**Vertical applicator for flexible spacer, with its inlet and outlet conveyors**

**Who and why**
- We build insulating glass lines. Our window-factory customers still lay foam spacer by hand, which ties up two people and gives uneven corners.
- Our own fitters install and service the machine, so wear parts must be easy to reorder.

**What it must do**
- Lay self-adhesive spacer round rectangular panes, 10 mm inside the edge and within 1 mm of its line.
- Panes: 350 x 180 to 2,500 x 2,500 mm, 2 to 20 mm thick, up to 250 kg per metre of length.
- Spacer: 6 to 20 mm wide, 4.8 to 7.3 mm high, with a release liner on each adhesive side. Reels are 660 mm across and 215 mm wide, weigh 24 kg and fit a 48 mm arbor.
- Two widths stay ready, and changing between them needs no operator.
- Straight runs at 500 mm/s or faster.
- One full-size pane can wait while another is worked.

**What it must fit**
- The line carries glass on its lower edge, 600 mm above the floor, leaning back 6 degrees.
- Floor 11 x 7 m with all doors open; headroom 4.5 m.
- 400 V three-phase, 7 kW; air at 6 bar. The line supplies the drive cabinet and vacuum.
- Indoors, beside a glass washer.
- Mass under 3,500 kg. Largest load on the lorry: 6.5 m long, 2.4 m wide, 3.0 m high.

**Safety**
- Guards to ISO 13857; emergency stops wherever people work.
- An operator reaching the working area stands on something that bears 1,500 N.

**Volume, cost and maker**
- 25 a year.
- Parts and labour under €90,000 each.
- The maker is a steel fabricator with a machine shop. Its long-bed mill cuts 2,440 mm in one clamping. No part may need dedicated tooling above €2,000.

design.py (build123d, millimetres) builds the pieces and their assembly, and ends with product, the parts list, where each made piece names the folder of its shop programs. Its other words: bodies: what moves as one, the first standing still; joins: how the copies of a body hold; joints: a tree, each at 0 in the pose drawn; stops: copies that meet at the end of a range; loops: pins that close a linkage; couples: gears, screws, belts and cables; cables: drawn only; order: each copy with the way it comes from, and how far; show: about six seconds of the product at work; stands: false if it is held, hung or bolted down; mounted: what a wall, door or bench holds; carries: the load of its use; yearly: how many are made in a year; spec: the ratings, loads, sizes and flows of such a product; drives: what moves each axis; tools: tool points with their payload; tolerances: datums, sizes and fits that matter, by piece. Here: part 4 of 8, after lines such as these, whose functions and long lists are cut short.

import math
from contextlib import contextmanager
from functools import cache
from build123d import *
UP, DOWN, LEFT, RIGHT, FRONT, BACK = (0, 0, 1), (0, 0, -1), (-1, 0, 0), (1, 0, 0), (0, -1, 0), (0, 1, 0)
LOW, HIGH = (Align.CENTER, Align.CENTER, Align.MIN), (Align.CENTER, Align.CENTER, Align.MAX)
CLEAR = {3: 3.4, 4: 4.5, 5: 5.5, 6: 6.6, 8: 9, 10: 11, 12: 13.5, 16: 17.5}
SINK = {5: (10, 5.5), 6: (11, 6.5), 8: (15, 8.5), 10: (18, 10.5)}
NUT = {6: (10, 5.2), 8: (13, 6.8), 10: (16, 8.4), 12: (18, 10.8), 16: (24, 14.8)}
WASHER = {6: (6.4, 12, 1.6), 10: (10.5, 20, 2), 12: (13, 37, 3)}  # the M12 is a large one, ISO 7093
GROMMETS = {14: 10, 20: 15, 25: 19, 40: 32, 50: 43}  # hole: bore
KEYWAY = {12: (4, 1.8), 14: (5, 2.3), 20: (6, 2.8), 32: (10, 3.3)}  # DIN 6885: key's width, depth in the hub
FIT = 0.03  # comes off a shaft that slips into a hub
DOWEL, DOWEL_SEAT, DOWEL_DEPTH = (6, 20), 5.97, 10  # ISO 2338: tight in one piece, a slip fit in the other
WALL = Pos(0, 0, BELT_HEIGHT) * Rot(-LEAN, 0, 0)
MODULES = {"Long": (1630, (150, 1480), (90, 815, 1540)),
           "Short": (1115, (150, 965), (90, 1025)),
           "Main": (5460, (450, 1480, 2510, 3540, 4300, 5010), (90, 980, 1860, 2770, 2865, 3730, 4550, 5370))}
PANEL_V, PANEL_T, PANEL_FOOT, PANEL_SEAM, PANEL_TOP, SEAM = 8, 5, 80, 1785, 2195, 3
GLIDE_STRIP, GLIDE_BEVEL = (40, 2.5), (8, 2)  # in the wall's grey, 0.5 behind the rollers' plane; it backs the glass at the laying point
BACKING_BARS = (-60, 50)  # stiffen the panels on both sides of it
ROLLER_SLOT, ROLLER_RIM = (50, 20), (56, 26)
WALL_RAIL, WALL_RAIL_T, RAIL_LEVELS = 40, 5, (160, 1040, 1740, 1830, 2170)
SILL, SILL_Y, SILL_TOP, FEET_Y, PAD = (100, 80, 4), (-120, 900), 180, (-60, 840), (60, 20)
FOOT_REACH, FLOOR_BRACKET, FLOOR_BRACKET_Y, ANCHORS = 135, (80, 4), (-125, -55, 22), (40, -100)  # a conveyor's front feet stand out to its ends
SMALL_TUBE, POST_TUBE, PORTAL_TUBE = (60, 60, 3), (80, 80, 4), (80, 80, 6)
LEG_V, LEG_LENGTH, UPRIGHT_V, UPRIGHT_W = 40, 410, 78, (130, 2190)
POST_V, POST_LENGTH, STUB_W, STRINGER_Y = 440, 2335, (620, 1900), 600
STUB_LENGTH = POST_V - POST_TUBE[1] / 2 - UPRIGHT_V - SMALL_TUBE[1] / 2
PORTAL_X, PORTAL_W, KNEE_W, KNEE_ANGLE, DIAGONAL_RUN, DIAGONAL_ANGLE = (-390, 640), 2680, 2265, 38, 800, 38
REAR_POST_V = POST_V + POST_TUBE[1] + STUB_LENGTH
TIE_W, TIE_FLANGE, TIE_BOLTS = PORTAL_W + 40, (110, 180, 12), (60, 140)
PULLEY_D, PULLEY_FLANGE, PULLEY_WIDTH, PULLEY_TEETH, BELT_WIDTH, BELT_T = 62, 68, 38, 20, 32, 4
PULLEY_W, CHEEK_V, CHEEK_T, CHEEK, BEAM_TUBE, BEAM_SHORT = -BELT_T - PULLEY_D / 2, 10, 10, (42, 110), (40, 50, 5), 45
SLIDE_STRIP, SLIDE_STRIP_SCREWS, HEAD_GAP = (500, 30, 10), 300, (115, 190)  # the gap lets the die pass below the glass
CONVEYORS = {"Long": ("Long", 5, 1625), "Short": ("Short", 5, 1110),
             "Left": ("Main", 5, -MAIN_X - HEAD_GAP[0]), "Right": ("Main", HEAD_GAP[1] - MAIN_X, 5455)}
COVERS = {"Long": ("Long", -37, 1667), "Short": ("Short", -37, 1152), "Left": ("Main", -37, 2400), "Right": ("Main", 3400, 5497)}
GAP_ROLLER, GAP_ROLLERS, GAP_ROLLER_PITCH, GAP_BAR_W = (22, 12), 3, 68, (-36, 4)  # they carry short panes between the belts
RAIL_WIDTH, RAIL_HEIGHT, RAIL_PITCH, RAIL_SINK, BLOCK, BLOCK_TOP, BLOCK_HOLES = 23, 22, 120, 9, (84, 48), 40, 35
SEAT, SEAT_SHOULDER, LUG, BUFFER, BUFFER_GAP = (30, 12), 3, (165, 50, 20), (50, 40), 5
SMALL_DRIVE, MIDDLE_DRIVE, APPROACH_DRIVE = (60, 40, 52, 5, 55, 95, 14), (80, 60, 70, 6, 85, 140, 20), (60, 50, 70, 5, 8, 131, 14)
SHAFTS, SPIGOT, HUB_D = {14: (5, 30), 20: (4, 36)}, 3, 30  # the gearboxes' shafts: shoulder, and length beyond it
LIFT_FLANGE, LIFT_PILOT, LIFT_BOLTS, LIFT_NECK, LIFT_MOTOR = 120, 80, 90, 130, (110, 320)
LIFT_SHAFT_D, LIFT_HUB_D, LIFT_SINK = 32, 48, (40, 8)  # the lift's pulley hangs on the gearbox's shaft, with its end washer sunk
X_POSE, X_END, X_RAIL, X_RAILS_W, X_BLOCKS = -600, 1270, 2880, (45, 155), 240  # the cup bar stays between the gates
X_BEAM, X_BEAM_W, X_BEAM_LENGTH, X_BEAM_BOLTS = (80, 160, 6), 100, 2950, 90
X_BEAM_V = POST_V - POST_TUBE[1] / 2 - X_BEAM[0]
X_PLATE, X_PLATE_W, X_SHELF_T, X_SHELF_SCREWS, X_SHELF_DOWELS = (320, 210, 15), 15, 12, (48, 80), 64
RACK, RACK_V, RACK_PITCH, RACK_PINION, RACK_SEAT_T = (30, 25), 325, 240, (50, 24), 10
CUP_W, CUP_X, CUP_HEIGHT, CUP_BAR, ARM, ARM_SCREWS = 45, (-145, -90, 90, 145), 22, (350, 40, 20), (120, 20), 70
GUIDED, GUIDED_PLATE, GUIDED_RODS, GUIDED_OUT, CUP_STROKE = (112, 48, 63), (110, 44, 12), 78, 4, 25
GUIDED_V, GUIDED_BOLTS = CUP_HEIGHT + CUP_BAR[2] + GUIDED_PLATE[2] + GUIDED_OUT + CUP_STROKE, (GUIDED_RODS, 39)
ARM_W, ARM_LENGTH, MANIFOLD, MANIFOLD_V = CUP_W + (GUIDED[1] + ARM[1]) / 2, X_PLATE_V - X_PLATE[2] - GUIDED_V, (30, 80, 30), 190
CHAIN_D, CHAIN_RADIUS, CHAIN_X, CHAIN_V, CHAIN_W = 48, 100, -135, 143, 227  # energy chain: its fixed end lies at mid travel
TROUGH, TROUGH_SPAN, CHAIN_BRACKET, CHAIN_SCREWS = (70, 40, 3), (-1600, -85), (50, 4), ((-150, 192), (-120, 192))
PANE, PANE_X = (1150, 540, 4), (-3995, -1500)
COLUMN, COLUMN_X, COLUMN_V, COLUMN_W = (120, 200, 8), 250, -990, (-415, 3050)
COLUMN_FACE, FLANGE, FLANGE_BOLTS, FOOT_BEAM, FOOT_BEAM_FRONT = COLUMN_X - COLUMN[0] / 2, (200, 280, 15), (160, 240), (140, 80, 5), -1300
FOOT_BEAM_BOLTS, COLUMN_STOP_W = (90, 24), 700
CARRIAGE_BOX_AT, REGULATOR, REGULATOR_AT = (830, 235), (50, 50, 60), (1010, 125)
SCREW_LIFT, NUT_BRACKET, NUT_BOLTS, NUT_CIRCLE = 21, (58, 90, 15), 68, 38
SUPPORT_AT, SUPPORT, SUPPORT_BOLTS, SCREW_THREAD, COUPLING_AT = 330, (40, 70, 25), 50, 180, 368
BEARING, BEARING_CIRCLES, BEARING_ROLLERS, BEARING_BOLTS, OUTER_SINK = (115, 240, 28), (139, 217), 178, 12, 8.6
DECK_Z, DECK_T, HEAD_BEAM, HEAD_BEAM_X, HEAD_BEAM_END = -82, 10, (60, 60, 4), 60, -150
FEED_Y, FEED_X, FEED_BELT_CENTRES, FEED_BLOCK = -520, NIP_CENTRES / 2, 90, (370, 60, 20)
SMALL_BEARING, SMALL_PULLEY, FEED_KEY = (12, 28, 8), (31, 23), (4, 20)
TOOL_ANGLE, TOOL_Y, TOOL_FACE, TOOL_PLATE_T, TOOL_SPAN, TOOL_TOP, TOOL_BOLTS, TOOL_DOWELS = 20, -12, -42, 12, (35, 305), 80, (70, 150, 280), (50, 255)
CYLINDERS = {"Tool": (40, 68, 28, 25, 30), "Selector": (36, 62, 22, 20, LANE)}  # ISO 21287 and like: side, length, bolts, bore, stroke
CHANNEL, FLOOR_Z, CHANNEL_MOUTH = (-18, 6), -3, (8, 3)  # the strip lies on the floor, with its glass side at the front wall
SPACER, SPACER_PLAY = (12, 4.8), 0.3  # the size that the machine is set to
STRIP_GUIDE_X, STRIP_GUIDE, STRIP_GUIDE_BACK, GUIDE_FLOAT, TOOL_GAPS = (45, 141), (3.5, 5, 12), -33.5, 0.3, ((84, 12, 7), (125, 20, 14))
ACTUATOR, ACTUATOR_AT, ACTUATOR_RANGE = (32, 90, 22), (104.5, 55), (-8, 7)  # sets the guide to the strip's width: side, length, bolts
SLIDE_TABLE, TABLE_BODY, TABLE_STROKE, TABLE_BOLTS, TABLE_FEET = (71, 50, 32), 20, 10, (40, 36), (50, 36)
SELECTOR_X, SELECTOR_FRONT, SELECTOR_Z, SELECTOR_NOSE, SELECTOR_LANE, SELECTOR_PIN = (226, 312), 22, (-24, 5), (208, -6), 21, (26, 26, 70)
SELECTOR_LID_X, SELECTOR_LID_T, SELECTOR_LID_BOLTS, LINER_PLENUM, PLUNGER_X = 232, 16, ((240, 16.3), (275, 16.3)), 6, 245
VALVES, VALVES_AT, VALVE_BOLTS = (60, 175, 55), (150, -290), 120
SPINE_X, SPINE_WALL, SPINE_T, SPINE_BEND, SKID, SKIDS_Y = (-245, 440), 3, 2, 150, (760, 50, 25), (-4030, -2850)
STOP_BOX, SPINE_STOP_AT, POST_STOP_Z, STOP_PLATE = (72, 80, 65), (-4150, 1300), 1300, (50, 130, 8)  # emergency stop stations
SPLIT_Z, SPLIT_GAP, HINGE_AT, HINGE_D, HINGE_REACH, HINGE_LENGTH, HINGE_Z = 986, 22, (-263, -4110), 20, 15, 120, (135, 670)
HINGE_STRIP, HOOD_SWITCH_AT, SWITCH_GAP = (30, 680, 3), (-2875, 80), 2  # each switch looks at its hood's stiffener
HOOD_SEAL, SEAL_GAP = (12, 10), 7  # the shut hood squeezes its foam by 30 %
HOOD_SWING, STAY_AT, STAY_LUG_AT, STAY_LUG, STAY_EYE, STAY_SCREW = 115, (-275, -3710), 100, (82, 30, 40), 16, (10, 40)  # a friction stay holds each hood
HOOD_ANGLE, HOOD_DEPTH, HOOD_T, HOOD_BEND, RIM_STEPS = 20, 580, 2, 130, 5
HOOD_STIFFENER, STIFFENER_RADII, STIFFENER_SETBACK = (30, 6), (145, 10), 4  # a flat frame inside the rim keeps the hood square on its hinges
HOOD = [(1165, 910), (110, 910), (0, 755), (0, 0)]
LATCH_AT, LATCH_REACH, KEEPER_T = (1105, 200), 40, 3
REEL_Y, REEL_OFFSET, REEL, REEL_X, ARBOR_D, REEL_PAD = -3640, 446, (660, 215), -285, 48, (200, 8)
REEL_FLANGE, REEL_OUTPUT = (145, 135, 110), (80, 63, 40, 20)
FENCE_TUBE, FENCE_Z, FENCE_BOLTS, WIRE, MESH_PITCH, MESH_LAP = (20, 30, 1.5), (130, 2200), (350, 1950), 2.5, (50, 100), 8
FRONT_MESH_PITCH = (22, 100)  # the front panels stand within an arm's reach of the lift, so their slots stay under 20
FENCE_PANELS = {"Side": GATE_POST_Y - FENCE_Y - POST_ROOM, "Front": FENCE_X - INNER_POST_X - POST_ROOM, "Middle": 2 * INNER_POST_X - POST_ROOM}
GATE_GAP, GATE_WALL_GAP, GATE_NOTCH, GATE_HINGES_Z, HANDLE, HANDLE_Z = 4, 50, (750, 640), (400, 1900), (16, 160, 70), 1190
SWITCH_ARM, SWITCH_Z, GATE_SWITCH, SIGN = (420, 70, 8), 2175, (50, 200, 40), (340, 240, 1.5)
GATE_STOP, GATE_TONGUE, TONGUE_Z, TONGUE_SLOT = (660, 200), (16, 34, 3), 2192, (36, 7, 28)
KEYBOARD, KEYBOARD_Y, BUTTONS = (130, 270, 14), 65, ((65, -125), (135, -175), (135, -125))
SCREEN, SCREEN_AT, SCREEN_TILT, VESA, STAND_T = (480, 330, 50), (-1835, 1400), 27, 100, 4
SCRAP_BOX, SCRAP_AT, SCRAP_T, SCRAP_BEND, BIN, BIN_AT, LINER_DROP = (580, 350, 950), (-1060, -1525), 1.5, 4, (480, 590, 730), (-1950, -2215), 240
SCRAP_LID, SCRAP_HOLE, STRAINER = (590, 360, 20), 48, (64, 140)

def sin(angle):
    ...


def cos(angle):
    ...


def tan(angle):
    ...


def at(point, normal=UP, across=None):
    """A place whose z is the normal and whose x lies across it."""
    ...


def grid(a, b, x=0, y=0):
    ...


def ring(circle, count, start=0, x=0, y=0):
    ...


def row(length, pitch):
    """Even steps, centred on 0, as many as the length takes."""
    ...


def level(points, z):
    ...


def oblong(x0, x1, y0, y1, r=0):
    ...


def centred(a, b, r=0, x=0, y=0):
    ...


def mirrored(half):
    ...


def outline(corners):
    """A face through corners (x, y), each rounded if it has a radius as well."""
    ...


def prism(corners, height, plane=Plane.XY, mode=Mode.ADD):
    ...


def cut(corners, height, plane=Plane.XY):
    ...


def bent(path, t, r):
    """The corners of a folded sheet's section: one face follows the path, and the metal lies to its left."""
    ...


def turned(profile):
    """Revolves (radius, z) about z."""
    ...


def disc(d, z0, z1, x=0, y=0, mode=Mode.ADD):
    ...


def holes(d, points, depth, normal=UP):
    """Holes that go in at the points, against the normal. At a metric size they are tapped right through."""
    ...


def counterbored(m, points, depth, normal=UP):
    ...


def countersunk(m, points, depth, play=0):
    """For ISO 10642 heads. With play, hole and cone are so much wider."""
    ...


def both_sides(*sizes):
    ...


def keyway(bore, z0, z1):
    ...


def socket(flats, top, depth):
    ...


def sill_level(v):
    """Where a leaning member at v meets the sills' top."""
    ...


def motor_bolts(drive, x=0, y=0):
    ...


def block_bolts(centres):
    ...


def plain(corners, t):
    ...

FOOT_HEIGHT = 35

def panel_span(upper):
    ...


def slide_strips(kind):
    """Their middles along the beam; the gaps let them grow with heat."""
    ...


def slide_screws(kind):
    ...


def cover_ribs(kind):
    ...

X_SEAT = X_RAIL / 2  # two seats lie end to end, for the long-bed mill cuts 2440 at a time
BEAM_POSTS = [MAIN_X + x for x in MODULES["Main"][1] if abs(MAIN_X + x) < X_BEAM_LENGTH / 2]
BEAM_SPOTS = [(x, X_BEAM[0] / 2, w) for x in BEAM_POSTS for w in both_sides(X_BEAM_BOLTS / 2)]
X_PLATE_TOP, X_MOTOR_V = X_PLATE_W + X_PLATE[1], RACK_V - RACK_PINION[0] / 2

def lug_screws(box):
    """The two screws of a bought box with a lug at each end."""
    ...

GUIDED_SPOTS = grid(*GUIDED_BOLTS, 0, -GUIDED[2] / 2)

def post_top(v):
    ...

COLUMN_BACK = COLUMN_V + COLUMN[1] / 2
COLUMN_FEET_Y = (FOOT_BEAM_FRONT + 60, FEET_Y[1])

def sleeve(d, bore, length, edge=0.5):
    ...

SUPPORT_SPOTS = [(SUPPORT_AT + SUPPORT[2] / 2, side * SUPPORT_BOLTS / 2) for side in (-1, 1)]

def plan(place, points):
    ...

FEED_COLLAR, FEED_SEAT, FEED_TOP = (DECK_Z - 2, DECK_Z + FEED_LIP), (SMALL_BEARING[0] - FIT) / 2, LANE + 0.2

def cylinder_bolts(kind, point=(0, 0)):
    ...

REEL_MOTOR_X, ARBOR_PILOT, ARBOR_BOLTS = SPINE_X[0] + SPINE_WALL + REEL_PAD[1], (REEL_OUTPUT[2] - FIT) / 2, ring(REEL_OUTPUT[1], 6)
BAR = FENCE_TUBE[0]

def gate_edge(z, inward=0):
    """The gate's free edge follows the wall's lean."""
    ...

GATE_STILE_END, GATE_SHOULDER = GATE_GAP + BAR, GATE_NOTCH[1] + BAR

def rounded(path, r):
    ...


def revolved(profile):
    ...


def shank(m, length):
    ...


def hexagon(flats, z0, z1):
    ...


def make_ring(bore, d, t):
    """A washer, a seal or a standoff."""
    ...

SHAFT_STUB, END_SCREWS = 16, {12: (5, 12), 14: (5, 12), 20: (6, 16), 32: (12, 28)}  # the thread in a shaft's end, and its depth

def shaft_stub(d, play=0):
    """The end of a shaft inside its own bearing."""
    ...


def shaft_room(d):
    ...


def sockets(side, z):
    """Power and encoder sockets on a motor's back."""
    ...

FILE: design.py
def make_motor_shaft(d, collar, seat, keyed=True, mouth=None):
    r, end = (d - FIT) / 2, collar + seat
    with BuildPart() as shaft:
        turned(shaft_stub(d) + [(d / 2 + 2.5, collar), (r, collar), (r, end - 0.5), (r - 0.5, end), (0, end)])
        if keyed:
            width, depth = KEYWAY[d]
            prism(oblong(0, d / 2 + depth - 0.3, FIT - width / 2, width / 2 - FIT), seat - 4, Plane.XY.offset(collar + 2))
            holes(END_SCREWS[d][0], [(0, 0, end)], END_SCREWS[d][1])
        if mouth:
            holes(mouth[0], [(0, 0, end)], mouth[1])
    return shaft.part


REEL_FLANGE_T = 10


def reel_output(play=0):
    r = REEL_OUTPUT[0] / 2 + play
    return [(0, -12 - play), (r + 5, -12 - play), (r + 5, -4 + play), (r, -4 + play), (r, REEL_OUTPUT[3]), (0, REEL_OUTPUT[3])]


def make_reel_motor():
    (flange, circle, spigot), (side, _, _, _, gearbox, motor, _) = REEL_FLANGE, MIDDLE_DRIVE
    with BuildPart() as case:
        disc(flange, -REEL_FLANGE_T, 0)
        disc(spigot, -gearbox, REEL_PAD[1])
        prism(centred(side - 2, side - 2, 10), -motor, Plane.XY.offset(-gearbox))
        sockets(side, 25 - gearbox - motor)
        holes(CLEAR[5], level(ring(circle, 8), 0), REEL_FLANGE_T)
        revolve(Plane.XZ * outline(reel_output(0.05)), Axis.Z, mode=Mode.SUBTRACT)
    return case.part


def make_reel_shaft():
    _, _, pilot, high = REEL_OUTPUT
    with BuildPart() as output:
        turned(reel_output())
        holes(pilot, [(0, 0, high)], 6)
        holes(6, level(ARBOR_BOLTS, high), 12)
    return output.part


def make_lift_gearbox():
    side = LIFT_FLANGE
    with BuildPart() as case:
        prism(centred(side, side, 8), -LIFT_NECK)
        disc(LIFT_PILOT - FIT, 0, 3)
        disc(side - 30, -LIFT_NECK - 14, -LIFT_NECK)
        with Locations(at((0, 0, -LIFT_NECK / 2), RIGHT)):
            Cylinder(side / 2 - 12, LIFT_NECK, align=LOW)
        prism(centred(LIFT_MOTOR[0], LIFT_MOTOR[0], 6, 0, -LIFT_NECK / 2), -16, Plane.YZ.offset(LIFT_NECK))
        holes(8, level(grid(LIFT_BOLTS, LIFT_BOLTS), 0), 18)
        shaft_room(LIFT_SHAFT_D)
    return case.part


def make_lift_motor():
    side, length = LIFT_MOTOR
    with BuildPart() as motor:
        prism(centred(side, side, 16), -length)
        sockets(side, -60)
    return motor.part


def make_pulley(d, flange, width, count, bore, hub=0, hub_d=HUB_D, sink=None):
    """A flanged timing pulley; its grooves are drawn square, simplified. One with a hub is keyed."""
    rim, groove = 2, math.pi * d / count / 2
    with BuildPart() as pulley:
        turned([(bore / 2, 0), (flange / 2, 0), (flange / 2, rim), (d / 2, rim), (d / 2, width - rim), (flange / 2, width - rim), (flange / 2, width), (bore / 2, width)])
        with Locations((0, 0, rim)), PolarLocations(d / 2, count):
            Box(groove, groove, width - 2 * rim, align=LOW, mode=Mode.SUBTRACT)
        if hub:
            turned(oblong(bore / 2, hub_d / 2, -hub, 0))
            keyway(bore, -hub, width)
        if sink:
            holes(sink[0], [(0, 0, width)], sink[1])
    return pulley.part


SMALL_BELT, PULLEY_HUB, HUB_SCREW = (10, 2.2), 24, 19


def make_feed_pulley():
    d, length = SMALL_PULLEY
    with BuildPart() as pulley:
        add(make_pulley(d, d + 5, SMALL_BELT[0] + 5, PULLEY_TEETH, 12))
        turned(oblong(6, PULLEY_HUB / 2, SMALL_BELT[0] + 5, length))
        holes(4, [(PULLEY_HUB / 2, 0, HUB_SCREW)], PULLEY_HUB / 2, RIGHT)
    return pulley.part


FEED_PULLEY_AT = DECK_Z + FEED_BLOCK[2] - FEED_COLLAR[0]


def make_motor_pulley():
    return make_pulley(SMALL_PULLEY[0], SMALL_PULLEY[0] + 5, SMALL_BELT[0] + 5, PULLEY_TEETH, 14, FEED_PULLEY_AT - SHAFTS[14][0])


def make_belt(centres, d=PULLEY_D, width=BELT_WIDTH, t=BELT_T):
    """From the pulley at the origin along x; its teeth are left off."""
    with BuildPart() as belt:
        with BuildSketch(), Locations((centres / 2, 0)):
            SlotCenterToCenter(centres, d + 2 * t)
            SlotCenterToCenter(centres, d, mode=Mode.SUBTRACT)
        extrude(amount=width)
    return belt.part


SLIDE_STRIP_WEB = 9


def make_slide_strip():
    """The screws' heads lie under its face."""
    spots = [(side * SLIDE_STRIP_SCREWS / 2, 0) for side in (-1, 1)]
    with BuildPart() as strip:
        Box(*SLIDE_STRIP, align=LOW)
        holes(11.2, level(spots, SLIDE_STRIP[2]), SLIDE_STRIP[2] - SLIDE_STRIP_WEB)
        countersunk(5, level(spots, SLIDE_STRIP_WEB), SLIDE_STRIP_WEB)
    return strip.part


def make_glide_strip(upper):
    """Its bevels lead the pane's edge on."""
    (width, t), (run, rise), (low, high) = GLIDE_STRIP, GLIDE_BEVEL, panel_span(upper)
    with BuildPart() as strip:
        prism(mirrored([(width / 2, 0), (width / 2, t - rise), (width / 2 - run, t)]), high - low, Plane.XZ.offset(-high))
    return strip.part


IDLER_STUD = 26


def make_idler_axle():
    top = PULLEY_WIDTH + 1.1
    with BuildPart() as axle:
        turned(shank(12, IDLER_STUD) + [(6, 0), (15, 0), (15, 0.9), (9.95, 0.9), (9.95, top), (15, top), (15, top + 3), (0, top + 3)])
        socket(10, top + 3, 8)
    return axle.part


def rail_section(play=0):
    half = RAIL_WIDTH / 2 + play
    side = [(half, 0), (half, 8), (half - 3, 11), (half - 3, 14), (half, 17), (half, RAIL_HEIGHT + play)]
    return side + [(-y, z) for y, z in side[::-1]]


def make_rail(length):
    spots = [(x, 0, RAIL_HEIGHT) for x in row(length, RAIL_PITCH)]
    with BuildPart() as rail:
        prism(rail_section(), length, Plane.YZ.offset(-length / 2))
        holes(7, spots, RAIL_HEIGHT)
        holes(11, spots, RAIL_SINK)
    return rail.part


def make_rail_block():
    length, width = BLOCK
    with BuildPart() as block:
        prism(oblong(-width / 2, width / 2, 5.5, BLOCK_TOP), length, Plane.YZ.offset(-length / 2))
        cut(rail_section(0.15), length, Plane.YZ.offset(-length / 2))
        holes(6, level(block_bolts([(0, 0)]), BLOCK_TOP), 8)
    return block.part


BRAKE_PORT = (0, BLOCK[1] / 2 + 14, 25)


def make_rail_brake():
    """Its springs close its jaws on the rail, and air opens them; open, they pass over the rail's head."""
    with BuildPart() as brake:
        add(make_rail_block())
        cut(centred(BLOCK[0], RAIL_WIDTH + 0.3), RAIL_HEIGHT)
        with Locations(at(BRAKE_PORT, FRONT)):
            Cylinder(5, 15, align=LOW)
    return brake.part


def make_rack():
    """Rack and pinion are drawn to their pitch lines."""
    with BuildPart() as rack:
        Box(X_RAIL, *RACK, align=LOW)
        counterbored(6, [(x, 0, RACK[1]) for x in row(X_RAIL, RACK_PITCH)], RACK[1])
    return rack.part


RACK_PINION_AT = X_PLATE_TOP + X_SHELF_T - X_BEAM_W - X_BEAM[1] / 2 - RACK_SEAT_T - RACK[1] - 1


def make_rack_pinion():
    hub = RACK_PINION_AT - SHAFTS[20][0]
    with BuildPart() as pinion:
        turned(sleeve(RACK_PINION[0] - 0.2, 20, RACK_PINION[1]))
        turned(oblong(10, HUB_D / 2, -hub, 0))
        keyway(20, -hub, RACK_PINION[1])
    return pinion.part


# Ball screw 16 x 5: z runs from the end of its thread toward the motor.
SCREW_LEAD, JOURNAL, SCREW_END, BALL_NUT, COUPLING = 5, 36, 15, (28, 50, 10), (30, 48)


def make_ball_screw():
    r, end = 6 - FIT / 2, JOURNAL + SCREW_END
    return revolved([(0, -SCREW_THREAD), (8, -SCREW_THREAD), (8, 0), (r, 0), (r, JOURNAL - 14), (6, JOURNAL - 14), (6, JOURNAL), (5, JOURNAL), (5, end), (0, end)])


def make_ball_nut():
    d, length, flange = BALL_NUT
    with BuildPart() as nut:
        disc(48, 0, flange)
        prism(centred(40, 48), flange, mode=Mode.INTERSECT)
        disc(d - FIT, flange - length, 0)
        holes(16.4, [(0, 0, flange)], length)
        holes(CLEAR[5], level(ring(NUT_CIRCLE, 4, 45), flange), flange)
    return nut.part


def support_ring(play=0):
    length = SUPPORT[2]
    return [(6, 0), (10 + play, 0), (10 + play, 4 - play), (15 + play, 4 - play), (15 + play, length - 4 + play), (10 + play, length - 4 + play), (10 + play, length + 1), (6, length + 1)]


def make_screw_support():
    high, wide, length = SUPPORT
    with BuildPart() as housing:
        prism(oblong(SCREW_LIFT - high, SCREW_LIFT, -wide / 2, wide / 2, 2), length)
        holes(13, [(0, 0, length)], length)
        revolve(Plane.XZ * outline(support_ring(0.05)), Axis.Z, mode=Mode.SUBTRACT)
        holes(6, [(SCREW_LIFT, y, length / 2) for _, y in SUPPORT_SPOTS], 14, RIGHT)
    return housing.part


def make_support_ring():
    return revolved(support_ring())


def make_coupling():
    d, length = COUPLING
    r = (APPROACH_DRIVE[6] - FIT) / 2
    return revolved([(5, 0), (d / 2, 0), (d / 2, 16), (11, 16), (11, length - 16), (d / 2, length - 16), (d / 2, length), (r, length), (r, length / 2), (5, length / 2)])


def make_bearing_half(outer):
    bore, d, width = BEARING
    r = BEARING_ROLLERS / 2 + (0.1 if outer else 0)
    edge = d / 2 if outer else bore / 2
    with BuildPart() as half:
        turned([(edge, 0), (r, 0), (r, width / 2 - 5), (r + 5, width / 2), (r, width / 2 + 5), (r, width), (edge, width)])
        spots = level(ring(BEARING_CIRCLES[outer], BEARING_BOLTS), width)
        holes(CLEAR[8] if outer else 8, spots, width)
        if outer:
            holes(14, spots, OUTER_SINK)
    return half.part


def make_ball_bearing_half(outer):
    bore, d, width = SMALL_BEARING
    return make_ring(17.7, d, width) if outer else make_ring(bore, 17.1, width)


# ---------------------------------------------------------------- Bought: air parts, sensors and controls

ROD_D, ROD_STUD, PISTON_T, CYLINDER_COVER = 10, 10, 8, 12


def make_cylinder(kind):
    """Compact cylinder; its front face lies on z = 0, the rod comes out along z."""
    side, length, _, bore, stroke = CYLINDERS[kind]
    with BuildPart() as body:
        prism(centred(side, side, 4), -length)
        holes(ROD_D + 0.1, [(0, 0, 0)], CYLINDER_COVER)
        holes(bore + 0.1, [(0, 0, -CYLINDER_COVER)], stroke + PISTON_T)
        holes(5, level(cylinder_bolts(kind), 0), 11)
        with Locations(*[at((0, side / 2, z), BACK) for z in (-8, 8 - length)]):
            Cylinder(4.5, 12, align=LOW)
    return body.part


def make_piston_rod(kind, out):
    *_, bore, stroke = CYLINDERS[kind]
    back = -CYLINDER_COVER - stroke - PISTON_T
    return revolved([(0, back), (bore / 2, back), (bore / 2, back + PISTON_T), (ROD_D / 2, back + PISTON_T), (ROD_D / 2, out), (3, out), (3, out + ROD_STUD), (0, out + ROD_STUD)])


ACTUATOR_OUT = STRIP_GUIDE_BACK - TOOL_FACE + TOOL_PLATE_T


def make_actuator():
    side, length, bolts = ACTUATOR
    with BuildPart() as body:
        prism(centred(side, side, 3), -length)
        holes(ROD_D + 0.1, [(0, 0, 0)], CYLINDER_COVER)
        holes(2 * ROD_D + 0.1, [(0, 0, -CYLINDER_COVER)], ACTUATOR_RANGE[1] - ACTUATOR_RANGE[0] + PISTON_T)
        holes(5, level(grid(bolts, bolts), 0), 11)
        disc(12, -length - 14, -length)
    return body.part


def make_actuator_rod():
    back, r = -CYLINDER_COVER - ACTUATOR_RANGE[1] - PISTON_T, ROD_D / 2
    return revolved([(0, back), (2 * r, back), (2 * r, back + PISTON_T), (r, back + PISTON_T), (r, ACTUATOR_OUT), (3, ACTUATOR_OUT), (3, ACTUATOR_OUT + ROD_STUD), (0, ACTUATOR_OUT + ROD_STUD)])


TABLE_PORTS = [(x, SLIDE_TABLE[1] / 2 + 12, TABLE_BODY / 2) for x in both_sides(12)]


def table_piston(longer=0, play=0):
    side = [(15 + play, 6 - play), (15 + play, 14 + play), (6 + play, 14 + play), (6 + play, TABLE_BODY + 1)]
    prism(mirrored(side), 30 + longer, Plane.YZ.offset(-15 - longer / 2), Mode.SUBTRACT if play else Mode.ADD)


def make_slide_body():
    """The table runs along x."""
    with BuildPart() as body:
        prism(centred(*SLIDE_TABLE[:2], 2), TABLE_BODY)
        table_piston(TABLE_STROKE, 0.05)
        holes(5, level(grid(*TABLE_FEET), 0), 11, DOWN)
        with Locations(*[at(p, FRONT) for p in TABLE_PORTS]):
            Cylinder(4.5, 13, align=LOW)
    return body.part


def make_slide_table():
    length, width, high = SLIDE_TABLE
    with BuildPart() as table:
        prism(centred(length, width, 2), high - TABLE_BODY - 0.2, Plane.XY.offset(TABLE_BODY + 0.2))
        table_piston()
        holes(5, level(grid(*TABLE_BOLTS), high), 11)
    return table.part


def make_plunger():
    tip = FLOOR_Z + SPACER[1] - SELECTOR_Z[1] - SELECTOR_LID_T
    with BuildPart() as plunger:
        turned([(0, tip), (1.75, tip, 1.5), (1.75, -SELECTOR_LID_T), (4, -SELECTOR_LID_T), (4, 6), (0, 6)])
        socket(2.5, 6, 3)
    return plunger.part


GUIDED_PORTS, GUIDED_FACE = (-10, 10 - GUIDED[2]), GUIDED_OUT + CUP_STROKE + GUIDED_PLATE[2]


def make_guided_cylinder():
    """Bore 32, with two guide rods; its front face lies on z = 0."""
    wide, high, length = GUIDED
    with BuildPart() as body:
        prism(centred(wide, high, 3), -length)
        holes(16.1, [(0, 0, 0)], CYLINDER_COVER)
        holes(32.1, [(0, 0, -CYLINDER_COVER)], CUP_STROKE + PISTON_T)
        holes(20.1, [(side * GUIDED_RODS / 2, 0, 0) for side in (-1, 1)], length)
        holes(8, [(x, high / 2, z) for x, z in GUIDED_SPOTS], 12, BACK)
        with Locations(*[at((wide / 2, 0, z), RIGHT) for z in GUIDED_PORTS]):
            Cylinder(6, 14, align=LOW)
    return body.part


def make_guided_cylinder_slide():
    """Plate, rods and piston, run out."""
    back = GUIDED_FACE - GUIDED_PLATE[2]
    with BuildPart() as slide:
        prism(centred(*GUIDED_PLATE[:2], 3), GUIDED_PLATE[2], Plane.XY.offset(back))
        disc(16, -CYLINDER_COVER, back)
        disc(32, -CYLINDER_COVER - PISTON_T, -CYLINDER_COVER)
        for side in (-1, 1):
            disc(20, CUP_STROKE + 2 - GUIDED[2], back, side * GUIDED_RODS / 2)
        holes(8, [(side * ARM_SCREWS / 2, 0, GUIDED_FACE) for side in (-1, 1)], 16)
    return slide.part


PORT_THREAD, ELBOW = 9, (15, 23)


def make_suction_cup():
    top = CUP_HEIGHT
    return revolved([(2.5, -PORT_THREAD), (5, -PORT_THREAD), (5, 0), (9, 0), (9, 6), (24, 9), (24, 11), (15, 15), (25, top - 1), (25, top), (22, top), (9, top - 4), (9, top), (6, top), (2.5, top - 5)])


def make_hose_elbow():
    """The hose goes in along x."""
    high, reach = ELBOW
    with BuildPart() as elbow:
        disc(10, -PORT_THREAD, 0)
        hexagon(13, 0, 5)
        disc(12, 5, high + 7)
        with Locations(at((0, 0, high), RIGHT)):
            Cylinder(6.5, reach, align=LOW)
        holes(5, [(0, 0, -PORT_THREAD)], PORT_THREAD + high + 2, DOWN)
        holes(6, [(reach, 0, high)], reach, RIGHT)
    return elbow.part


BLOWER = (70, 45, 75)


def make_air_conveyor():
    """Compressed air from the side draws the air out of the box through it."""
    d, high, top = BLOWER
    with BuildPart() as conveyor:
        turned([(16, -12), (SCRAP_HOLE / 2, -12), (SCRAP_HOLE / 2, 0), (d / 2, 0), (d / 2, high, 4), (19, high), (19, top), (16, top)])
        with Locations(at((0, d / 2 - 2, high / 2), BACK)):
            Cylinder(7, 20, align=LOW)
    return conveyor.part


def make_strainer():
    """It keeps the scrap in the box; its mesh is drawn as a plain wall."""
    r, length = STRAINER[0] / 2, STRAINER[1]
    return revolved([(SCRAP_HOLE / 2, 0), (r, 0), (r, length, 4), (0, length), (0, length - 1), (r - 1, length - 1, 3), (r - 1, 9), (SCRAP_HOLE / 2, 9)])


def make_hose_coupling():
    return revolved([(0, 0), (7, 0), (7, 18), (11, 18), (11, 52), (6, 52), (6, 40), (0, 40)])


def make_valve_island():
    """It hangs by its base, z = 0."""
    wide, long, high = VALVES
    with BuildPart() as island:
        Box(wide, long, 22, align=LOW)
        with Locations(*[(0, y, 22) for y in row(long - 50, 25)]):
            Box(wide, 20, high - 22, align=LOW)
        holes(6, [(0, side * VALVE_BOLTS / 2, 0) for side in (-1, 1)], 13, DOWN)
    return island.part


SENSOR_TIP, SENSOR_TAIL, PANE_SENSOR_TIP = 25, 30, 9
HOOD_SWITCH_TIP = SPINE_WALL + SEAL_GAP + STIFFENER_SETBACK - SWITCH_GAP


def make_sensor(tip=SENSOR_TIP):
    with BuildPart() as sensor:
        disc(12, -tip, SENSOR_TAIL)
        hexagon(17, 0, 4)
    return sensor.part


def make_grommet(hole):
    """The lip that snaps behind the sheet is left off."""
    bore, r = GROMMETS[hole] / 2, hole / 2
    return revolved([(bore, -3), (r, -3), (r, 0), (r + 3, 0), (r + 3, 3, 1.5), (bore, 3, 1.5)])


def make_gland():
    with BuildPart() as gland:
        turned([(6.5, -9), (10, -9), (10, 0), (10.6, 0), (10.6, 12), (12, 12), (12, 27, 5), (6.5, 27)])
        hexagon(25, 0, 6)
        holes(13, [(0, 0, 6)], 6)
    return gland.part


BOX_LUG = 3


def make_lugged_box(box, buttons=0):
    """A closed box with a fixing lug at each end."""
    wide, long, high = box
    with BuildPart() as case:
        prism(centred(wide, long, 6), high)
        prism(centred(30, long + 36, 5), BOX_LUG)
        holes(CLEAR[6], level(lug_screws(box), BOX_LUG), BOX_LUG)
        for y in row(40 * buttons, 40):
            disc(28, high, high + 12, 0, y)
    return case.part


def make_regulator():
    """Its ports lie along y, its knob points along x with the filter's bowl opposite, and its gauge is on top."""
    wide, _, high = REGULATOR
    with BuildPart() as unit:
        add(make_lugged_box(REGULATOR))
        for d, length, way in ((34, 45, RIGHT), (40, 60, LEFT)):
            with Locations(at((way[0] * wide / 2, 0, high / 2), way)):
                Cylinder(d / 2, length, align=LOW)
        disc(40, high, high + 18)
    return unit.part


def make_gate_switch():
    """The tongue's slot is cut at both edges, for a left or a right gate."""
    with BuildPart() as switch:
        add(make_lugged_box(GATE_SWITCH))
        for side in (-1, 1):
            cut(centred(TONGUE_SLOT[1], TONGUE_SLOT[0], 0, side * (TONGUE_Z - SWITCH_Z)), TONGUE_SLOT[2])
    return switch.part


def make_stop_station():
    high = STOP_BOX[2]
    with BuildPart() as station:
        add(make_lugged_box(STOP_BOX))
        turned([(0, high), (11, high), (11, high + 20), (20, high + 20), (20, high + 34, 8), (0, high + 34)])
    return station.part


def make_gate_tongue():
    return plain(oblong(-GATE_TONGUE[0] / 2, GATE_TONGUE[0] / 2, 0, GATE_TONGUE[1]), GATE_TONGUE[2])


def make_button(stop):
    """For a 22 mm hole."""
    head = [(15, 0), (15, 8), (10, 8), (10, 20), (20, 20), (20, 34, 8), (0, 34)] if stop else [(15, 0), (15, 11, 2), (0, 11)]
    return revolved([(0, -47), (9, -47), (9, -16), (11, -16), (11, 0)] + head)


def make_beacon():
    return revolved(shank(8, 10) + [(4, 0), (45, 0), (45, 30), (42, 30), (42, 105, 30), (0, 105)])


def make_screen():
    wide, high, deep = SCREEN
    with BuildPart() as screen:
        prism(centred(wide, high, 12), deep)
        cut(centred(wide - 36, high - 36), 2, Plane.XY.offset(deep - 2))
        holes(4, level(grid(VESA, VESA), 0), 10, DOWN)
    return screen.part


def make_screen_glass():
    return plain(centred(SCREEN[0] - 39, SCREEN[1] - 39), 1.5)


def make_keyboard():
    deep, wide, high = KEYBOARD
    with BuildPart() as keyboard:
        prism(centred(deep, wide, 5), high - 4)
        with Locations((0, 0, high - 4)), GridLocations(19, 19, 5, 12):
            Box(16, 16, 4, align=LOW)
        holes(CLEAR[4], level(grid(deep - 14, wide - 14), high - 4), high - 4)
    return keyboard.part


# ---------------------------------------------------------------- Bought: fittings, and what the machine works on

def make_wall_roller():
    """Housing and wheel are drawn as one."""
    proud = PANEL_V - PANEL_T
    with BuildPart() as roller:
        for size, depth in ((ROLLER_SLOT, -20), (ROLLER_RIM, 1)):
            with BuildSketch():
                SlotOverall(*size)
            extrude(amount=depth)
        with Locations(at((0, 0, proud - 22), FRONT)):
            Cylinder(22, 12)
        split(bisect_by=Plane.XY.offset(-20))
    return roller.part


def make_gap_roller():
    """Stud and tyre are drawn as one."""
    d, width = GAP_ROLLER
    with BuildPart() as roller:
        turned(shank(8, 12) + [(4, 0), (6, 0), (6, 2), (d / 2, 2), (d / 2, 2 + width), (0, 2 + width)])
        socket(4, 2 + width, 5)
    return roller.part


def make_mesh(corners, pitches=MESH_PITCH):
    """Welded mesh; its wires are drawn square and in one plane."""
    (left, low), right, top = corners[0], max(x for x, _ in corners), max(z for _, z in corners)
    counts = [round(span / pitch) for span, pitch in zip((right - left, top - low), pitches)]
    dx, dz = (right - left - WIRE) / counts[0], (top - low - WIRE) / counts[1]
    edge = outline(corners)
    cells = [oblong(left + i * dx + WIRE, left + (i + 1) * dx, low + j * dz + WIRE, low + (j + 1) * dz) for i in range(counts[0]) for j in range(counts[1])]
    rim = offset(edge, -WIRE + 0.1, kind=Kind.INTERSECTION).face() if len(corners) > 4 else None
    windows = [outline(cell) for cell in cells]
    if rim:
        windows = [part for window in windows for part in (window.intersect(rim) or Compound()).faces() if part.area > 100]
    with BuildPart() as mesh:
        extrude(Face(edge.outer_wire(), [window.outer_wire() for window in windows]), amount=WIRE, dir=UP)
    return mesh.part


MESH_Z = (FENCE_Z[0] + BAR - MESH_LAP, FENCE_Z[1] - BAR + MESH_LAP)


def make_panel_mesh(kind):
    return make_mesh([corner[:2] for corner in oblong(BAR - MESH_LAP, FENCE_PANELS[kind] - BAR + MESH_LAP, *MESH_Z)], FRONT_MESH_PITCH if kind == "Front" else MESH_PITCH)


def make_gate_mesh():
    near, notch, shoulder = GATE_STILE_END - MESH_LAP, GATE_NOTCH[0] - BAR + MESH_LAP, GATE_SHOULDER - MESH_LAP
    return make_mesh([(near, MESH_Z[0]), (notch, MESH_Z[0]), (notch, shoulder), *[(gate_edge(z, BAR - MESH_LAP), z) for z in (shoulder, MESH_Z[1])], (near, MESH_Z[1])])


HINGE_PIN = (12, 43)


def make_hinge_half(upper):
    """Its welding face looks along x."""
    r, (pin, lift), half = HINGE_D / 2, HINGE_PIN, HINGE_LENGTH / 2
    socket_half = [(0, half), (r, half, 7), (r, 0), (pin / 2 + 0.1, 0), (pin / 2 + 0.1, lift + 1), (0, lift + 1)]
    pin_half = [(0, -half), (r, -half, 7), (r, 0), (pin / 2, 0), (pin / 2, lift - 2), (pin / 2 - 2, lift), (0, lift)]
    with BuildPart() as hinge:
        turned(socket_half if upper else pin_half)
        prism(oblong(r - 3, HINGE_REACH, -4, 4), half - 8 if upper else 8 - half)
    return hinge.part


def make_hood_seal():
    """It follows the hood's rim, as that meets the spine."""
    rim = outline([(y / cos(HOOD_ANGLE), *rest) for y, *rest in rounded(HOOD, HOOD_BEND + 6) + [(HOOD[0][0], 0)]])
    outer, inner = (offset(rim, (side * HOOD_SEAL[0] - HOOD_T) / 2, kind=Kind.INTERSECTION).face() for side in (1, -1))
    with BuildPart() as seal:
        extrude(Face(outer.outer_wire(), [inner.outer_wire()]), amount=HOOD_SEAL[1], dir=UP)
    return seal.part


def hood_frame(side):
    return Pos(*HINGE_AT, SPLIT_Z + side * SPLIT_GAP / 2) * Rot(0, 0, -HOOD_ANGLE) * Pos(-HOOD_DEPTH, HINGE_REACH, 0)


STAY_PIN = (HOOD_DEPTH - STAY_LUG_AT, HOOD_T + STAY_LUG[0] - STAY_LUG[1] / 2)
STAY_SHUT, STAY_OPEN = (Vector(plan(Pos(*HINGE_AT, 0) * Rot(0, 0, swing) * Pos(*HINGE_AT, 0).inverse() * hood_frame(0), [STAY_PIN])[0]) - Vector(STAY_AT) for swing in (0, HOOD_SWING))
STAY_STROKE, STAY_BASE = STAY_OPEN.length - STAY_SHUT.length, SPINE_X[0] - STAY_AT[0]


# The three parts of a stay have their origin on the pin in its wall bracket.
def make_stay_bracket():
    half = STAY_EYE / 2 + 0.1
    with BuildPart() as bracket:
        prism(oblong(STAY_BASE - 12, STAY_BASE, -28, 28), 2 * half + 6, Plane.XY.offset(-half - 3))
        prism(oblong(-10, STAY_BASE, -10, 10, 4), -3, Plane.XY.offset(-half))
        turned([(0, -half), (5, -half), (5, half), (8, half), (8, half + 3), (0, half + 3)])
        holes(6, [(STAY_BASE, y, 0) for y in both_sides(20)], 10, RIGHT)
    return bracket.part


def along_stay(d, x0, x1, mode=Mode.ADD):
    with Locations(at((x0, 0, 0), RIGHT)):
        Cylinder(d / 2, x1 - x0, align=LOW, mode=mode)


def make_stay_tube():
    with BuildPart() as stay:
        disc(20, -STAY_EYE / 2, STAY_EYE / 2)
        along_stay(15, 7, STAY_STROKE + 40)
        along_stay(12.1, 18, STAY_STROKE + 28, Mode.SUBTRACT)
        along_stay(8.1, 28, STAY_STROKE + 40, Mode.SUBTRACT)
        holes(10.1, [(0, 0, STAY_EYE / 2)], STAY_EYE)
    return stay.part


def make_stay_rod():
    eye, half = STAY_SHUT.length, STAY_EYE / 2 - 0.2
    with BuildPart() as rod:
        along_stay(12, 20, 28)
        along_stay(8, 28, eye)
        disc(22, -half, half, eye)
        holes(STAY_SCREW[0] + 0.2, [(eye, 0, half)], 2 * half)
    return rod.part


# The latch's z points out of the hood.
def make_latch_housing():
    return revolved([(6.05, 1 - LATCH_REACH), (11, 1 - LATCH_REACH), (11, 0), (15, 0), (14, 5), (6.05, 5)])


def make_latch_handle():
    with BuildPart() as handle:
        turned([(0, -LATCH_REACH), (6, -LATCH_REACH), (6, 5.1), (11, 5.1), (11, 40, 4), (0, 40)])
        prism(oblong(-8, 8, -115, 0, 5), 14, Plane.XY.offset(26))
        holes(6, [(0, 0, -LATCH_REACH)], 16, DOWN)
    return handle.part


def make_latch_tongue():
    """Its leading edge is a ramp that draws the hood onto its seal."""
    with BuildPart() as tongue:
        prism(bent([(-16, -4), (-7, 0), (10, 0)], 3, 2), 55, Plane.YZ.offset(-10))
        holes(CLEAR[6], [(0, 0, 3)], 3)
    return tongue.part


def make_reel():
    """Two flanges and the coil of spacer between them."""
    d, width = REEL
    bore, coil = ARBOR_D / 2 + 0.2, d / 2 - 70
    with BuildPart() as reel:
        turned([(bore, 0), (d / 2, 0), (d / 2, 8), (coil, 8), (coil, width - 8), (d / 2, width - 8), (d / 2, width), (bore, width)])
        with Locations((0, 0, width)), PolarLocations(d / 4 + 30, 12):
            Box(d / 2 - 80, 8, 5, align=LOW)
    return reel.part


def make_pane():
    return plain(oblong(0, PANE[0], 0, PANE[1]), PANE[2])


def bin_radius(z):
    return (BIN[0] + (BIN[1] - 30 - BIN[0]) * z / BIN[2]) / 2


def make_waste_bin():
    rim, high = BIN[1] / 2, BIN[2]
    return revolved([(0, 0), (bin_radius(0), 0, 15), (bin_radius(high - 30), high - 30), (rim, high - 30), (rim, high), (bin_radius(high) - 4, high), (bin_radius(0) - 4, 4, 12), (0, 4)])


def make_bin_liner():
    """The part of the bag that is folded over the rim."""
    rim, high, inside = BIN[1] / 2, BIN[2], bin_radius(BIN[2]) - 30
    return revolved([(inside, high), (rim + 1, high), (rim + 12, high - LINER_DROP), (rim + 13, high - LINER_DROP), (rim + 2, high + 1), (inside, high + 1)])


# ---------------------------------------------------------------- Putting it together: every step notes the copies' places, bodies and joins

PLACES, BODIES, JOINS, ORDER, JOINTS, COUPLES, DRIVES, MOUNTED = {}, {"frame": []}, [], [], [], [], [], []
BENCHES, RIDERS, MOTORS, EARTHS, LOOPS, STOPS, STOP_STATIONS = [ORDER], ["frame"], {}, [], [], [], []


def wall(x, v, w, normal=UP, across=None):
    return WALL * at((x, v, w), normal, across)


def spot(place, x=0, y=0, z=0):
    return [round(c, 3) for c in (place * Pos(x, y, z)).position]


def heading(place, way=UP):
    return [round(c, 6) for c in (place * Pos(way)).position - place.position]


def copy_of(piece, place, body=None):
    PLACES.setdefault(piece, []).append(place)
    name = f"{piece}-{len(PLACES[piece])}"
    BODIES.setdefault(body or RIDERS[-1], []).append(name)
    return name


def join(names, **joins):
    for how, others in joins.items():
        JOINS.extend([name, other, how] for name in names for other in ([others] if isinstance(others, str) else others))


def way_in(place, way, travel, then=()):
    """From a side of the place's own frame; further moves follow outward."""
    if then:
        return {"path": [heading(place, move) for move in (Vector(way) * travel, *then)]}
    return {"from": heading(place, way), "travel": travel}


def put(piece, *places, way=UP, travel=60, then=(), **joins):
    """Copies that go in together."""
    names = [copy_of(piece, place) for place in places]
    BENCHES[-1].append({"put": names, **way_in(places[0], way, travel, then)})
    join(names, **joins)
    return names[0] if len(names) == 1 else names


def put_unit(*parts, way=UP, travel=60):
    """The parts of one bought unit: piece, place and, if it moves, body."""
    names = [copy_of(*part) for part in parts]
    BENCHES[-1].append({"put": names, **way_in(parts[0][1], way, travel)})
    return names


def put_belt(piece, place):
    """A belt is slipped over its pulleys while they stand slack; "wound" stands for that."""
    name = copy_of(piece, place)
    BENCHES[-1].append({"put": [name], "in_place": "wound"})
    return name


def fasten(m, length, frame, points, normal=UP, head="Cap", then=(), deep=0):
    """On drives and on all that moves, screws are set with removable thread locker, which is not listed as a join."""
    return put(f"{head} screw M{m}x{length}", *[frame * at(p, normal) for p in points], travel=length + deep + 10, then=then)


def sunk(m, points, face, normal=UP):
    """Where the heads bear in counterbores."""
    return level(points, face - normal[2] * SINK[m][1])


@contextmanager
def aside(group, frame=Pos(), way=UP, travel=100, then=()):
    """What is put inside is built on the bench, and goes in as one."""
    BENCHES.append([])
    yield
    steps = BENCHES.pop()
    BENCHES[-1].extend([{"group": group, "steps": steps}, {"put": [f"@{group}"], **way_in(frame, way, travel, then)}])


@contextmanager
def riding(body):
    RIDERS.append(body)
    yield
    RIDERS.pop()


def clinched(piece, place, seats, way=UP, group=None, **joins):
    """A thin sheet, with its nuts pressed in before it is welded. The seats, by thread, are in the sheet's frame."""
    with aside(group or piece.lower(), place, way, 60):
        sheet = put(piece, place, **joins)
        for m, spots in seats.items():
            put(f"Clinch nut M{m}", *[place * seat for seat in spots], travel=10, press=sheet)
    return sheet


def grommet(hole, place, sheet, then=()):
    """A grommet snaps in; "press" stands for that."""
    put(f"Grommet {hole}", place, travel=10, then=then, press=sheet)


def earth_stud(place, frame):
    EARTHS.append(place)
    put("Earth stud", place, travel=20, weld=frame)


def joint(name, kind, on, place, way=UP, **more):
    """The body that moves has the joint's name."""
    JOINTS.append({"name": name, "type": kind, "on": on, "moves": name, "at": spot(place), "axis": heading(place, way), **more})


def drive(name, by, rated, speed, overload=3, **more):
    DRIVES.append({"joint": name, "by": list(by), "rated": rated, "peak": overload * rated, "speed": speed, **more})


def gearmotor(kind, body, place, turn=0, phase=0):
    MOTORS[body] = place * Rot(0, 0, turn)
    return put_unit((f"{kind} motor", MOTORS[body]), (f"{kind} motor shaft", place * Rot(0, 0, phase), body), way=DOWN, travel=70)


def end_screw(d, place, length=12):
    """A washer and a screw keep a hub on its shaft."""
    m = END_SCREWS[d][0]
    put(f"End washer M{m}", place, travel=10)
    fasten(m, length, place, [(0, 0, END_WASHERS[m][2])])

def dowels(frame, points, normal, piece):
    """They are driven through the first piece; the points lie on the face of the second, which holds them."""
    put("Dowel", *[frame * at(p, normal) * Pos(0, 0, 0.5 - DOWEL_DEPTH) for p in points], travel=DOWEL[1] + 10, press=piece)


END_WASHERS = {5: (5.3, 20, 1.5), 6: (6.4, 30, 1.5)}


def profile_rail(kind, length, place, blocks, body, screw, then=()):
    put_unit((f"{kind} rail", place), *[("Rail block", place * Pos(x, 0, 0), body) for x in blocks])
    fasten(6, screw, place, [(x, 0, RAIL_HEIGHT - RAIL_SINK) for x in row(length, RAIL_PITCH)], then=then)


def idler(name, place):
    joint(name, "hinge", "frame", place)
    return put_unit(("Idler axle", place), ("Idler pulley", place * Pos(0, 0, 1), name))[1]


def build_foot(beam, x, y, outward=0, anchored=False):
    """outward: the side to which it stands out on an arm."""
    pad = Pos(x, y, SILL_TOP - SILL[1] - PAD[1]) * Rot(0, 0, 180 * (outward < 0))
    put("Foot arm" if outward else "Foot pad", pad, way=DOWN, weld=beam)
    place = Pos(x + outward * FOOT_REACH, y, 0)
    put("Nut M16", place * Pos(0, 0, pad.position.Z - NUT[16][1]), way=DOWN)
    if not anchored:
        MOUNTED.append(put("Levelling foot", place * Pos(0, 0, FOOT_HEIGHT), way=DOWN, travel=80))
        return
    with aside(f"anchored foot {len(PLACES.get('Floor bracket', [])) + 1}", way=DOWN, travel=80):
        MOUNTED.extend([put("Levelling foot", place * Pos(0, 0, FOOT_HEIGHT)), put("Floor bracket", place, travel=110)])
        put("Nut M16", place * Pos(0, 0, FOOT_HEIGHT + FLOOR_BRACKET[1]), travel=110)


def standing(x, v):
    return wall(x, v, sill_level(v))


def stubs(x, v, post, way):
    return put("Stub", *[wall(x, v, w, BACK) for w in STUB_W], way=way, weld=post)


def post_flange(x, v, k):
    """The lower (k = 0) or the upper flange on a post's top."""
    return wall(x, v, post_top(v) + k * TIE_FLANGE[2], UP, BACK)


def trestle(x, stringer, outward):
    sill = put("Sill", Pos(x, 0, SILL_TOP - SILL[1] / 2), way=DOWN, weld=stringer)
    build_foot(sill, x, FEET_Y[0], outward, True)
    build_foot(sill, x, FEET_Y[1])
    leg = put("Leg", standing(x, LEG_V), weld=sill)
    post = put("Portal post" if x in PORTAL_X else "Beam post" if x in BEAM_POSTS else "Post", standing(x, POST_V), weld=sill)
    ties = stubs(x, UPRIGHT_V + SMALL_TUBE[1] / 2, post, DOWN)
    upright = put("Upright", wall(x, UPRIGHT_V, UPRIGHT_W[0]), way=FRONT, weld=ties)
    if x in PORTAL_X:
        rear = put("Post", standing(x, REAR_POST_V), weld=[sill, *stubs(x, POST_V + POST_TUBE[1] / 2, post, UP)])
        for v, member in ((POST_V, post), (REAR_POST_V, rear)):
            put("Tie flange", post_flange(x, v, 0), weld=member)
    elif x in BEAM_POSTS:
        put("Lifting eye", wall(x - 5, POST_V - STUB_LENGTH / 2, STUB_W[1] + SMALL_TUBE[1] / 2, RIGHT), way=BACK, weld=ties[1])
    return {"sill": sill, "leg": leg, "post": post, "upright": upright}


def build_portal():
    with aside("portal", WALL, travel=300):
        beam = put("Portal beam", wall(PORTAL_X[0] - POST_TUBE[0] / 2 - 10, POST_V, TIE_W))
        for x in PORTAL_X:
            riser = put("Portal riser", wall(x, POST_V, post_top(POST_V) + 2 * TIE_FLANGE[2]), way=DOWN, weld=beam)
            knee = put("Portal knee", wall(x, REAR_POST_V, KNEE_W) * Rot(KNEE_ANGLE, 0, 0), way=RIGHT, travel=100, weld=[riser, beam])
            rear = put("Rear riser", wall(x, REAR_POST_V, post_top(REAR_POST_V) + 2 * TIE_FLANGE[2]), way=DOWN, weld=knee)
            for v, member in ((POST_V, riser), (REAR_POST_V, rear)):
                put("Tie flange", post_flange(x, v, 1), way=DOWN, weld=member)
        foot = wall(PORTAL_X[1] - POST_TUBE[0] / 2, POST_V, PORTAL_W - DIAGONAL_RUN * tan(DIAGONAL_ANGLE), (-cos(DIAGONAL_ANGLE), 0, sin(DIAGONAL_ANGLE)), BACK)
        put("Portal diagonal", foot, way=RIGHT, travel=100, weld=[beam, riser])
        tie = put("Tie", wall(COLUMN_X, COLUMN_BACK + TIE_FLANGE[2], TIE_W, BACK), way=DOWN, weld=beam)
        put("Tie flange", wall(COLUMN_X, COLUMN_BACK, TIE_W, BACK), way=DOWN, weld=tie)
        put("Tie gusset", wall(0, 0, TIE_W + POST_TUBE[1] / 2), weld=[tie, beam])
    for place in [post_flange(x, v, 0) for x in PORTAL_X for v in (POST_V, REAR_POST_V)]:
        fasten(8, 35, place, level(grid(*TIE_BOLTS), 0), DOWN)
        put("Nut M8", *[place * Pos(*p, 2 * TIE_FLANGE[2]) for p in grid(*TIE_BOLTS)], travel=15)


def build_column_foot():
    with aside("column foot", way=FRONT, travel=1300):
        beam = put("Foot beam", Pos(COLUMN_X, 0, SILL_TOP - FOOT_BEAM[1] / 2))
        for y in COLUMN_FEET_Y:
            build_foot(beam, COLUMN_X, y)
        put("Stub flange", wall(COLUMN_X, COLUMN_V, COLUMN_W[0] - 2 * FLANGE[2]), weld=put("Column stub", standing(COLUMN_X, COLUMN_V), weld=beam))
    fasten(8, 20, Pos(COLUMN_X, STRINGER_Y, SILL_TOP), level(grid(*FOOT_BEAM_BOLTS), SMALL_TUBE[2]), deep=SMALL_TUBE[1])


def build_suction_beam():
    place = wall(0, X_BEAM_V + X_BEAM[0] / 2, X_BEAM_W)
    with aside("suction beam", WALL, FRONT, 20, [(7000, 0, 0)]):
        beam = put("Suction beam", place)
        for x in both_sides(X_SEAT / 2):
            put("Suction rail seat", *[wall(x, X_BEAM_V, w, FRONT) for w in X_RAILS_W], weld=beam)
            put("Rack seat", RACK_AT * Pos(x, 0, -RACK_SEAT_T), weld=beam)
        for side in (-1, 1):
            put("Buffer lug", x_buffer(side) * Pos(0, 0, -LUG[2]), way=DOWN, travel=20, weld=beam)
    fasten(10, 16, place, [(x, v + PORTAL_TUBE[2], w) for x, v, w in BEAM_SPOTS], BACK, deep=POST_TUBE[1])


RACK_AT = wall(0, RACK_V + RACK[0] / 2, X_BEAM_W + X_BEAM[1] / 2 + RACK_SEAT_T)


def x_buffer(side):
    return wall(side * X_BEAM_LENGTH / 2, X_BEAM_V + X_BEAM[0] - LUG[0] + BUFFER[0] / 2, X_BEAM_W, (-side, 0, 0))


def of_module(table, module):
    return [(kind, *rest) for kind, (owner, *rest) in table.items() if owner == module]


def cheek(x):
    return wall(x, CHEEK_V + CHEEK_T, PULLEY_W, FRONT)


def beam_top(x):
    return wall(x + BEAM_SHORT, CHEEK_V - BEAM_TUBE[0] / 2, -BELT_T - SLIDE_STRIP[2])


GAP_BAR_AT = wall(0, CHEEK_V + CHEEK_T, 0, FRONT)


def build_frame(number, module, left):
    length, offsets, _ = MODULES[module]
    with aside(f"wall frame {number}"):
        stringer = put(f"{module} stringer", Pos(left, STRINGER_Y, SILL_TOP + SMALL_TUBE[1] / 2))
        trestles = {left + x: trestle(left + x, stringer, 0 if module == "Main" else -1 if x < length / 2 else 1) for x in offsets}
        earth_stud(at((left + offsets[0] + SILL[0] / 2, STRINGER_Y + 100, SILL_TOP - SILL[1] / 2), RIGHT, DOWN), trestles[left + offsets[0]]["sill"])
        if module == "Main":
            uprights = [t["upright"] for x, t in trestles.items() if TROUGH_SPAN[0] < x < TROUGH_SPAN[1]]
            put("Chain trough", wall(TROUGH_SPAN[0], CHAIN_V, CHAIN_W - CHAIN_D / 2 - TROUGH[2]), way=BACK, weld=uprights)
        rails = put(f"{module} wall rail", *[wall(left, PANEL_V + WALL_RAIL / 2, w) for w in RAIL_LEVELS], way=FRONT, weld=[t["upright"] for t in trestles.values()])
        if module == "Main":
            for kind, k in (("Lower", 0), ("Middle", 1), ("Upper", 3)):
                put(f"{kind} backing bar", *[wall(x, PANEL_V + WALL_RAIL / 2, RAIL_LEVELS[k] + WALL_RAIL / 2) for x in BACKING_BARS], way=FRONT, weld=rails[k:k + 2])
        else:
            put("Lifting eye", wall(left + length / 2, PANEL_V + WALL_RAIL / 2 + 5, RAIL_LEVELS[-1] + WALL_RAIL / 2, FRONT), way=BACK, weld=rails[-1])
        cheeks = []
        for kind, start, end in of_module(CONVEYORS, module):
            legs = [t["leg"] for x, t in trestles.items() if start < x - left < end]
            beam = put(f"{kind} belt beam", beam_top(left + start) * Pos(0, 0, -BEAM_TUBE[1] / 2), way=FRONT, weld=legs)
            cheeks += [put(piece, cheek(left + x), way=DOWN, weld=beam) for piece, x in (("Drive cheek", start), ("Idler cheek", end))]
        if module == "Main":
            put("Gap bar", GAP_BAR_AT, weld=cheeks[1:3])
        for kind, *_ in of_module(COVERS, module):
            for x in cover_ribs(kind):
                put("Cover rib", Pos(left + x, 0, 0), way=RIGHT, weld=trestles[left + x - SILL[0] / 2]["sill"])


BELT_COLLAR, BELTS = CHEEK_T + 1, []
PULLEY_HUB_LENGTH = BELT_COLLAR - SHAFTS[20][0]


def build_conveyor(kind, start, end):
    name, place = f"belt {len(BELTS) + 1}", cheek(start)
    BELTS.append(name)
    joint(name, "hinge", "frame", place, DOWN)
    put("Slide strip", *[beam_top(start) * Pos(x, 0, 0) for x in slide_strips(kind)])
    fasten(5, 16, beam_top(start), level(slide_screws(kind), SLIDE_STRIP_WEB), head="Countersunk")
    drive(name, gearmotor("Belt", name, place, 180), 45, 1200, 2)
    fasten(6, 20, place, level(motor_bolts(MIDDLE_DRIVE), CHEEK_T), head="Countersunk")
    with riding(name):
        pulley = put("Drive pulley", place * Pos(0, 0, BELT_COLLAR))
        end_screw(20, place * Pos(0, 0, BELT_COLLAR + PULLEY_WIDTH), 25)
    wheel = idler(f"{name} idler", cheek(end) * Pos(0, 0, CHEEK_T))
    put("Washer M12", cheek(end) * at((0, 0, 0), DOWN), travel=30)
    put("Nut M12", cheek(end) * at((0, 0, -WASHER[12][2]), DOWN), travel=30)
    belt = put_belt(f"{kind} belt", place * Pos(0, 0, BELT_COLLAR + (PULLEY_WIDTH - BELT_WIDTH) / 2))
    COUPLES.append({"follows": f"{name} idler", "drive": name, "between": [wheel, pulley], "belt": belt})


SUCTION_MOTOR = wall(X_POSE, X_MOTOR_V, X_PLATE_TOP + X_SHELF_T, DOWN)
GUIDED_AT, MANIFOLD_AT = wall(X_POSE, GUIDED_V, CUP_W, FRONT), wall(X_POSE, MANIFOLD_V, ARM_W + ARM[1] / 2, UP, BACK)
ELBOWS = [wall(X_POSE + x, CUP_HEIGHT + CUP_BAR[2], CUP_W, BACK, UP) for x in CUP_X]
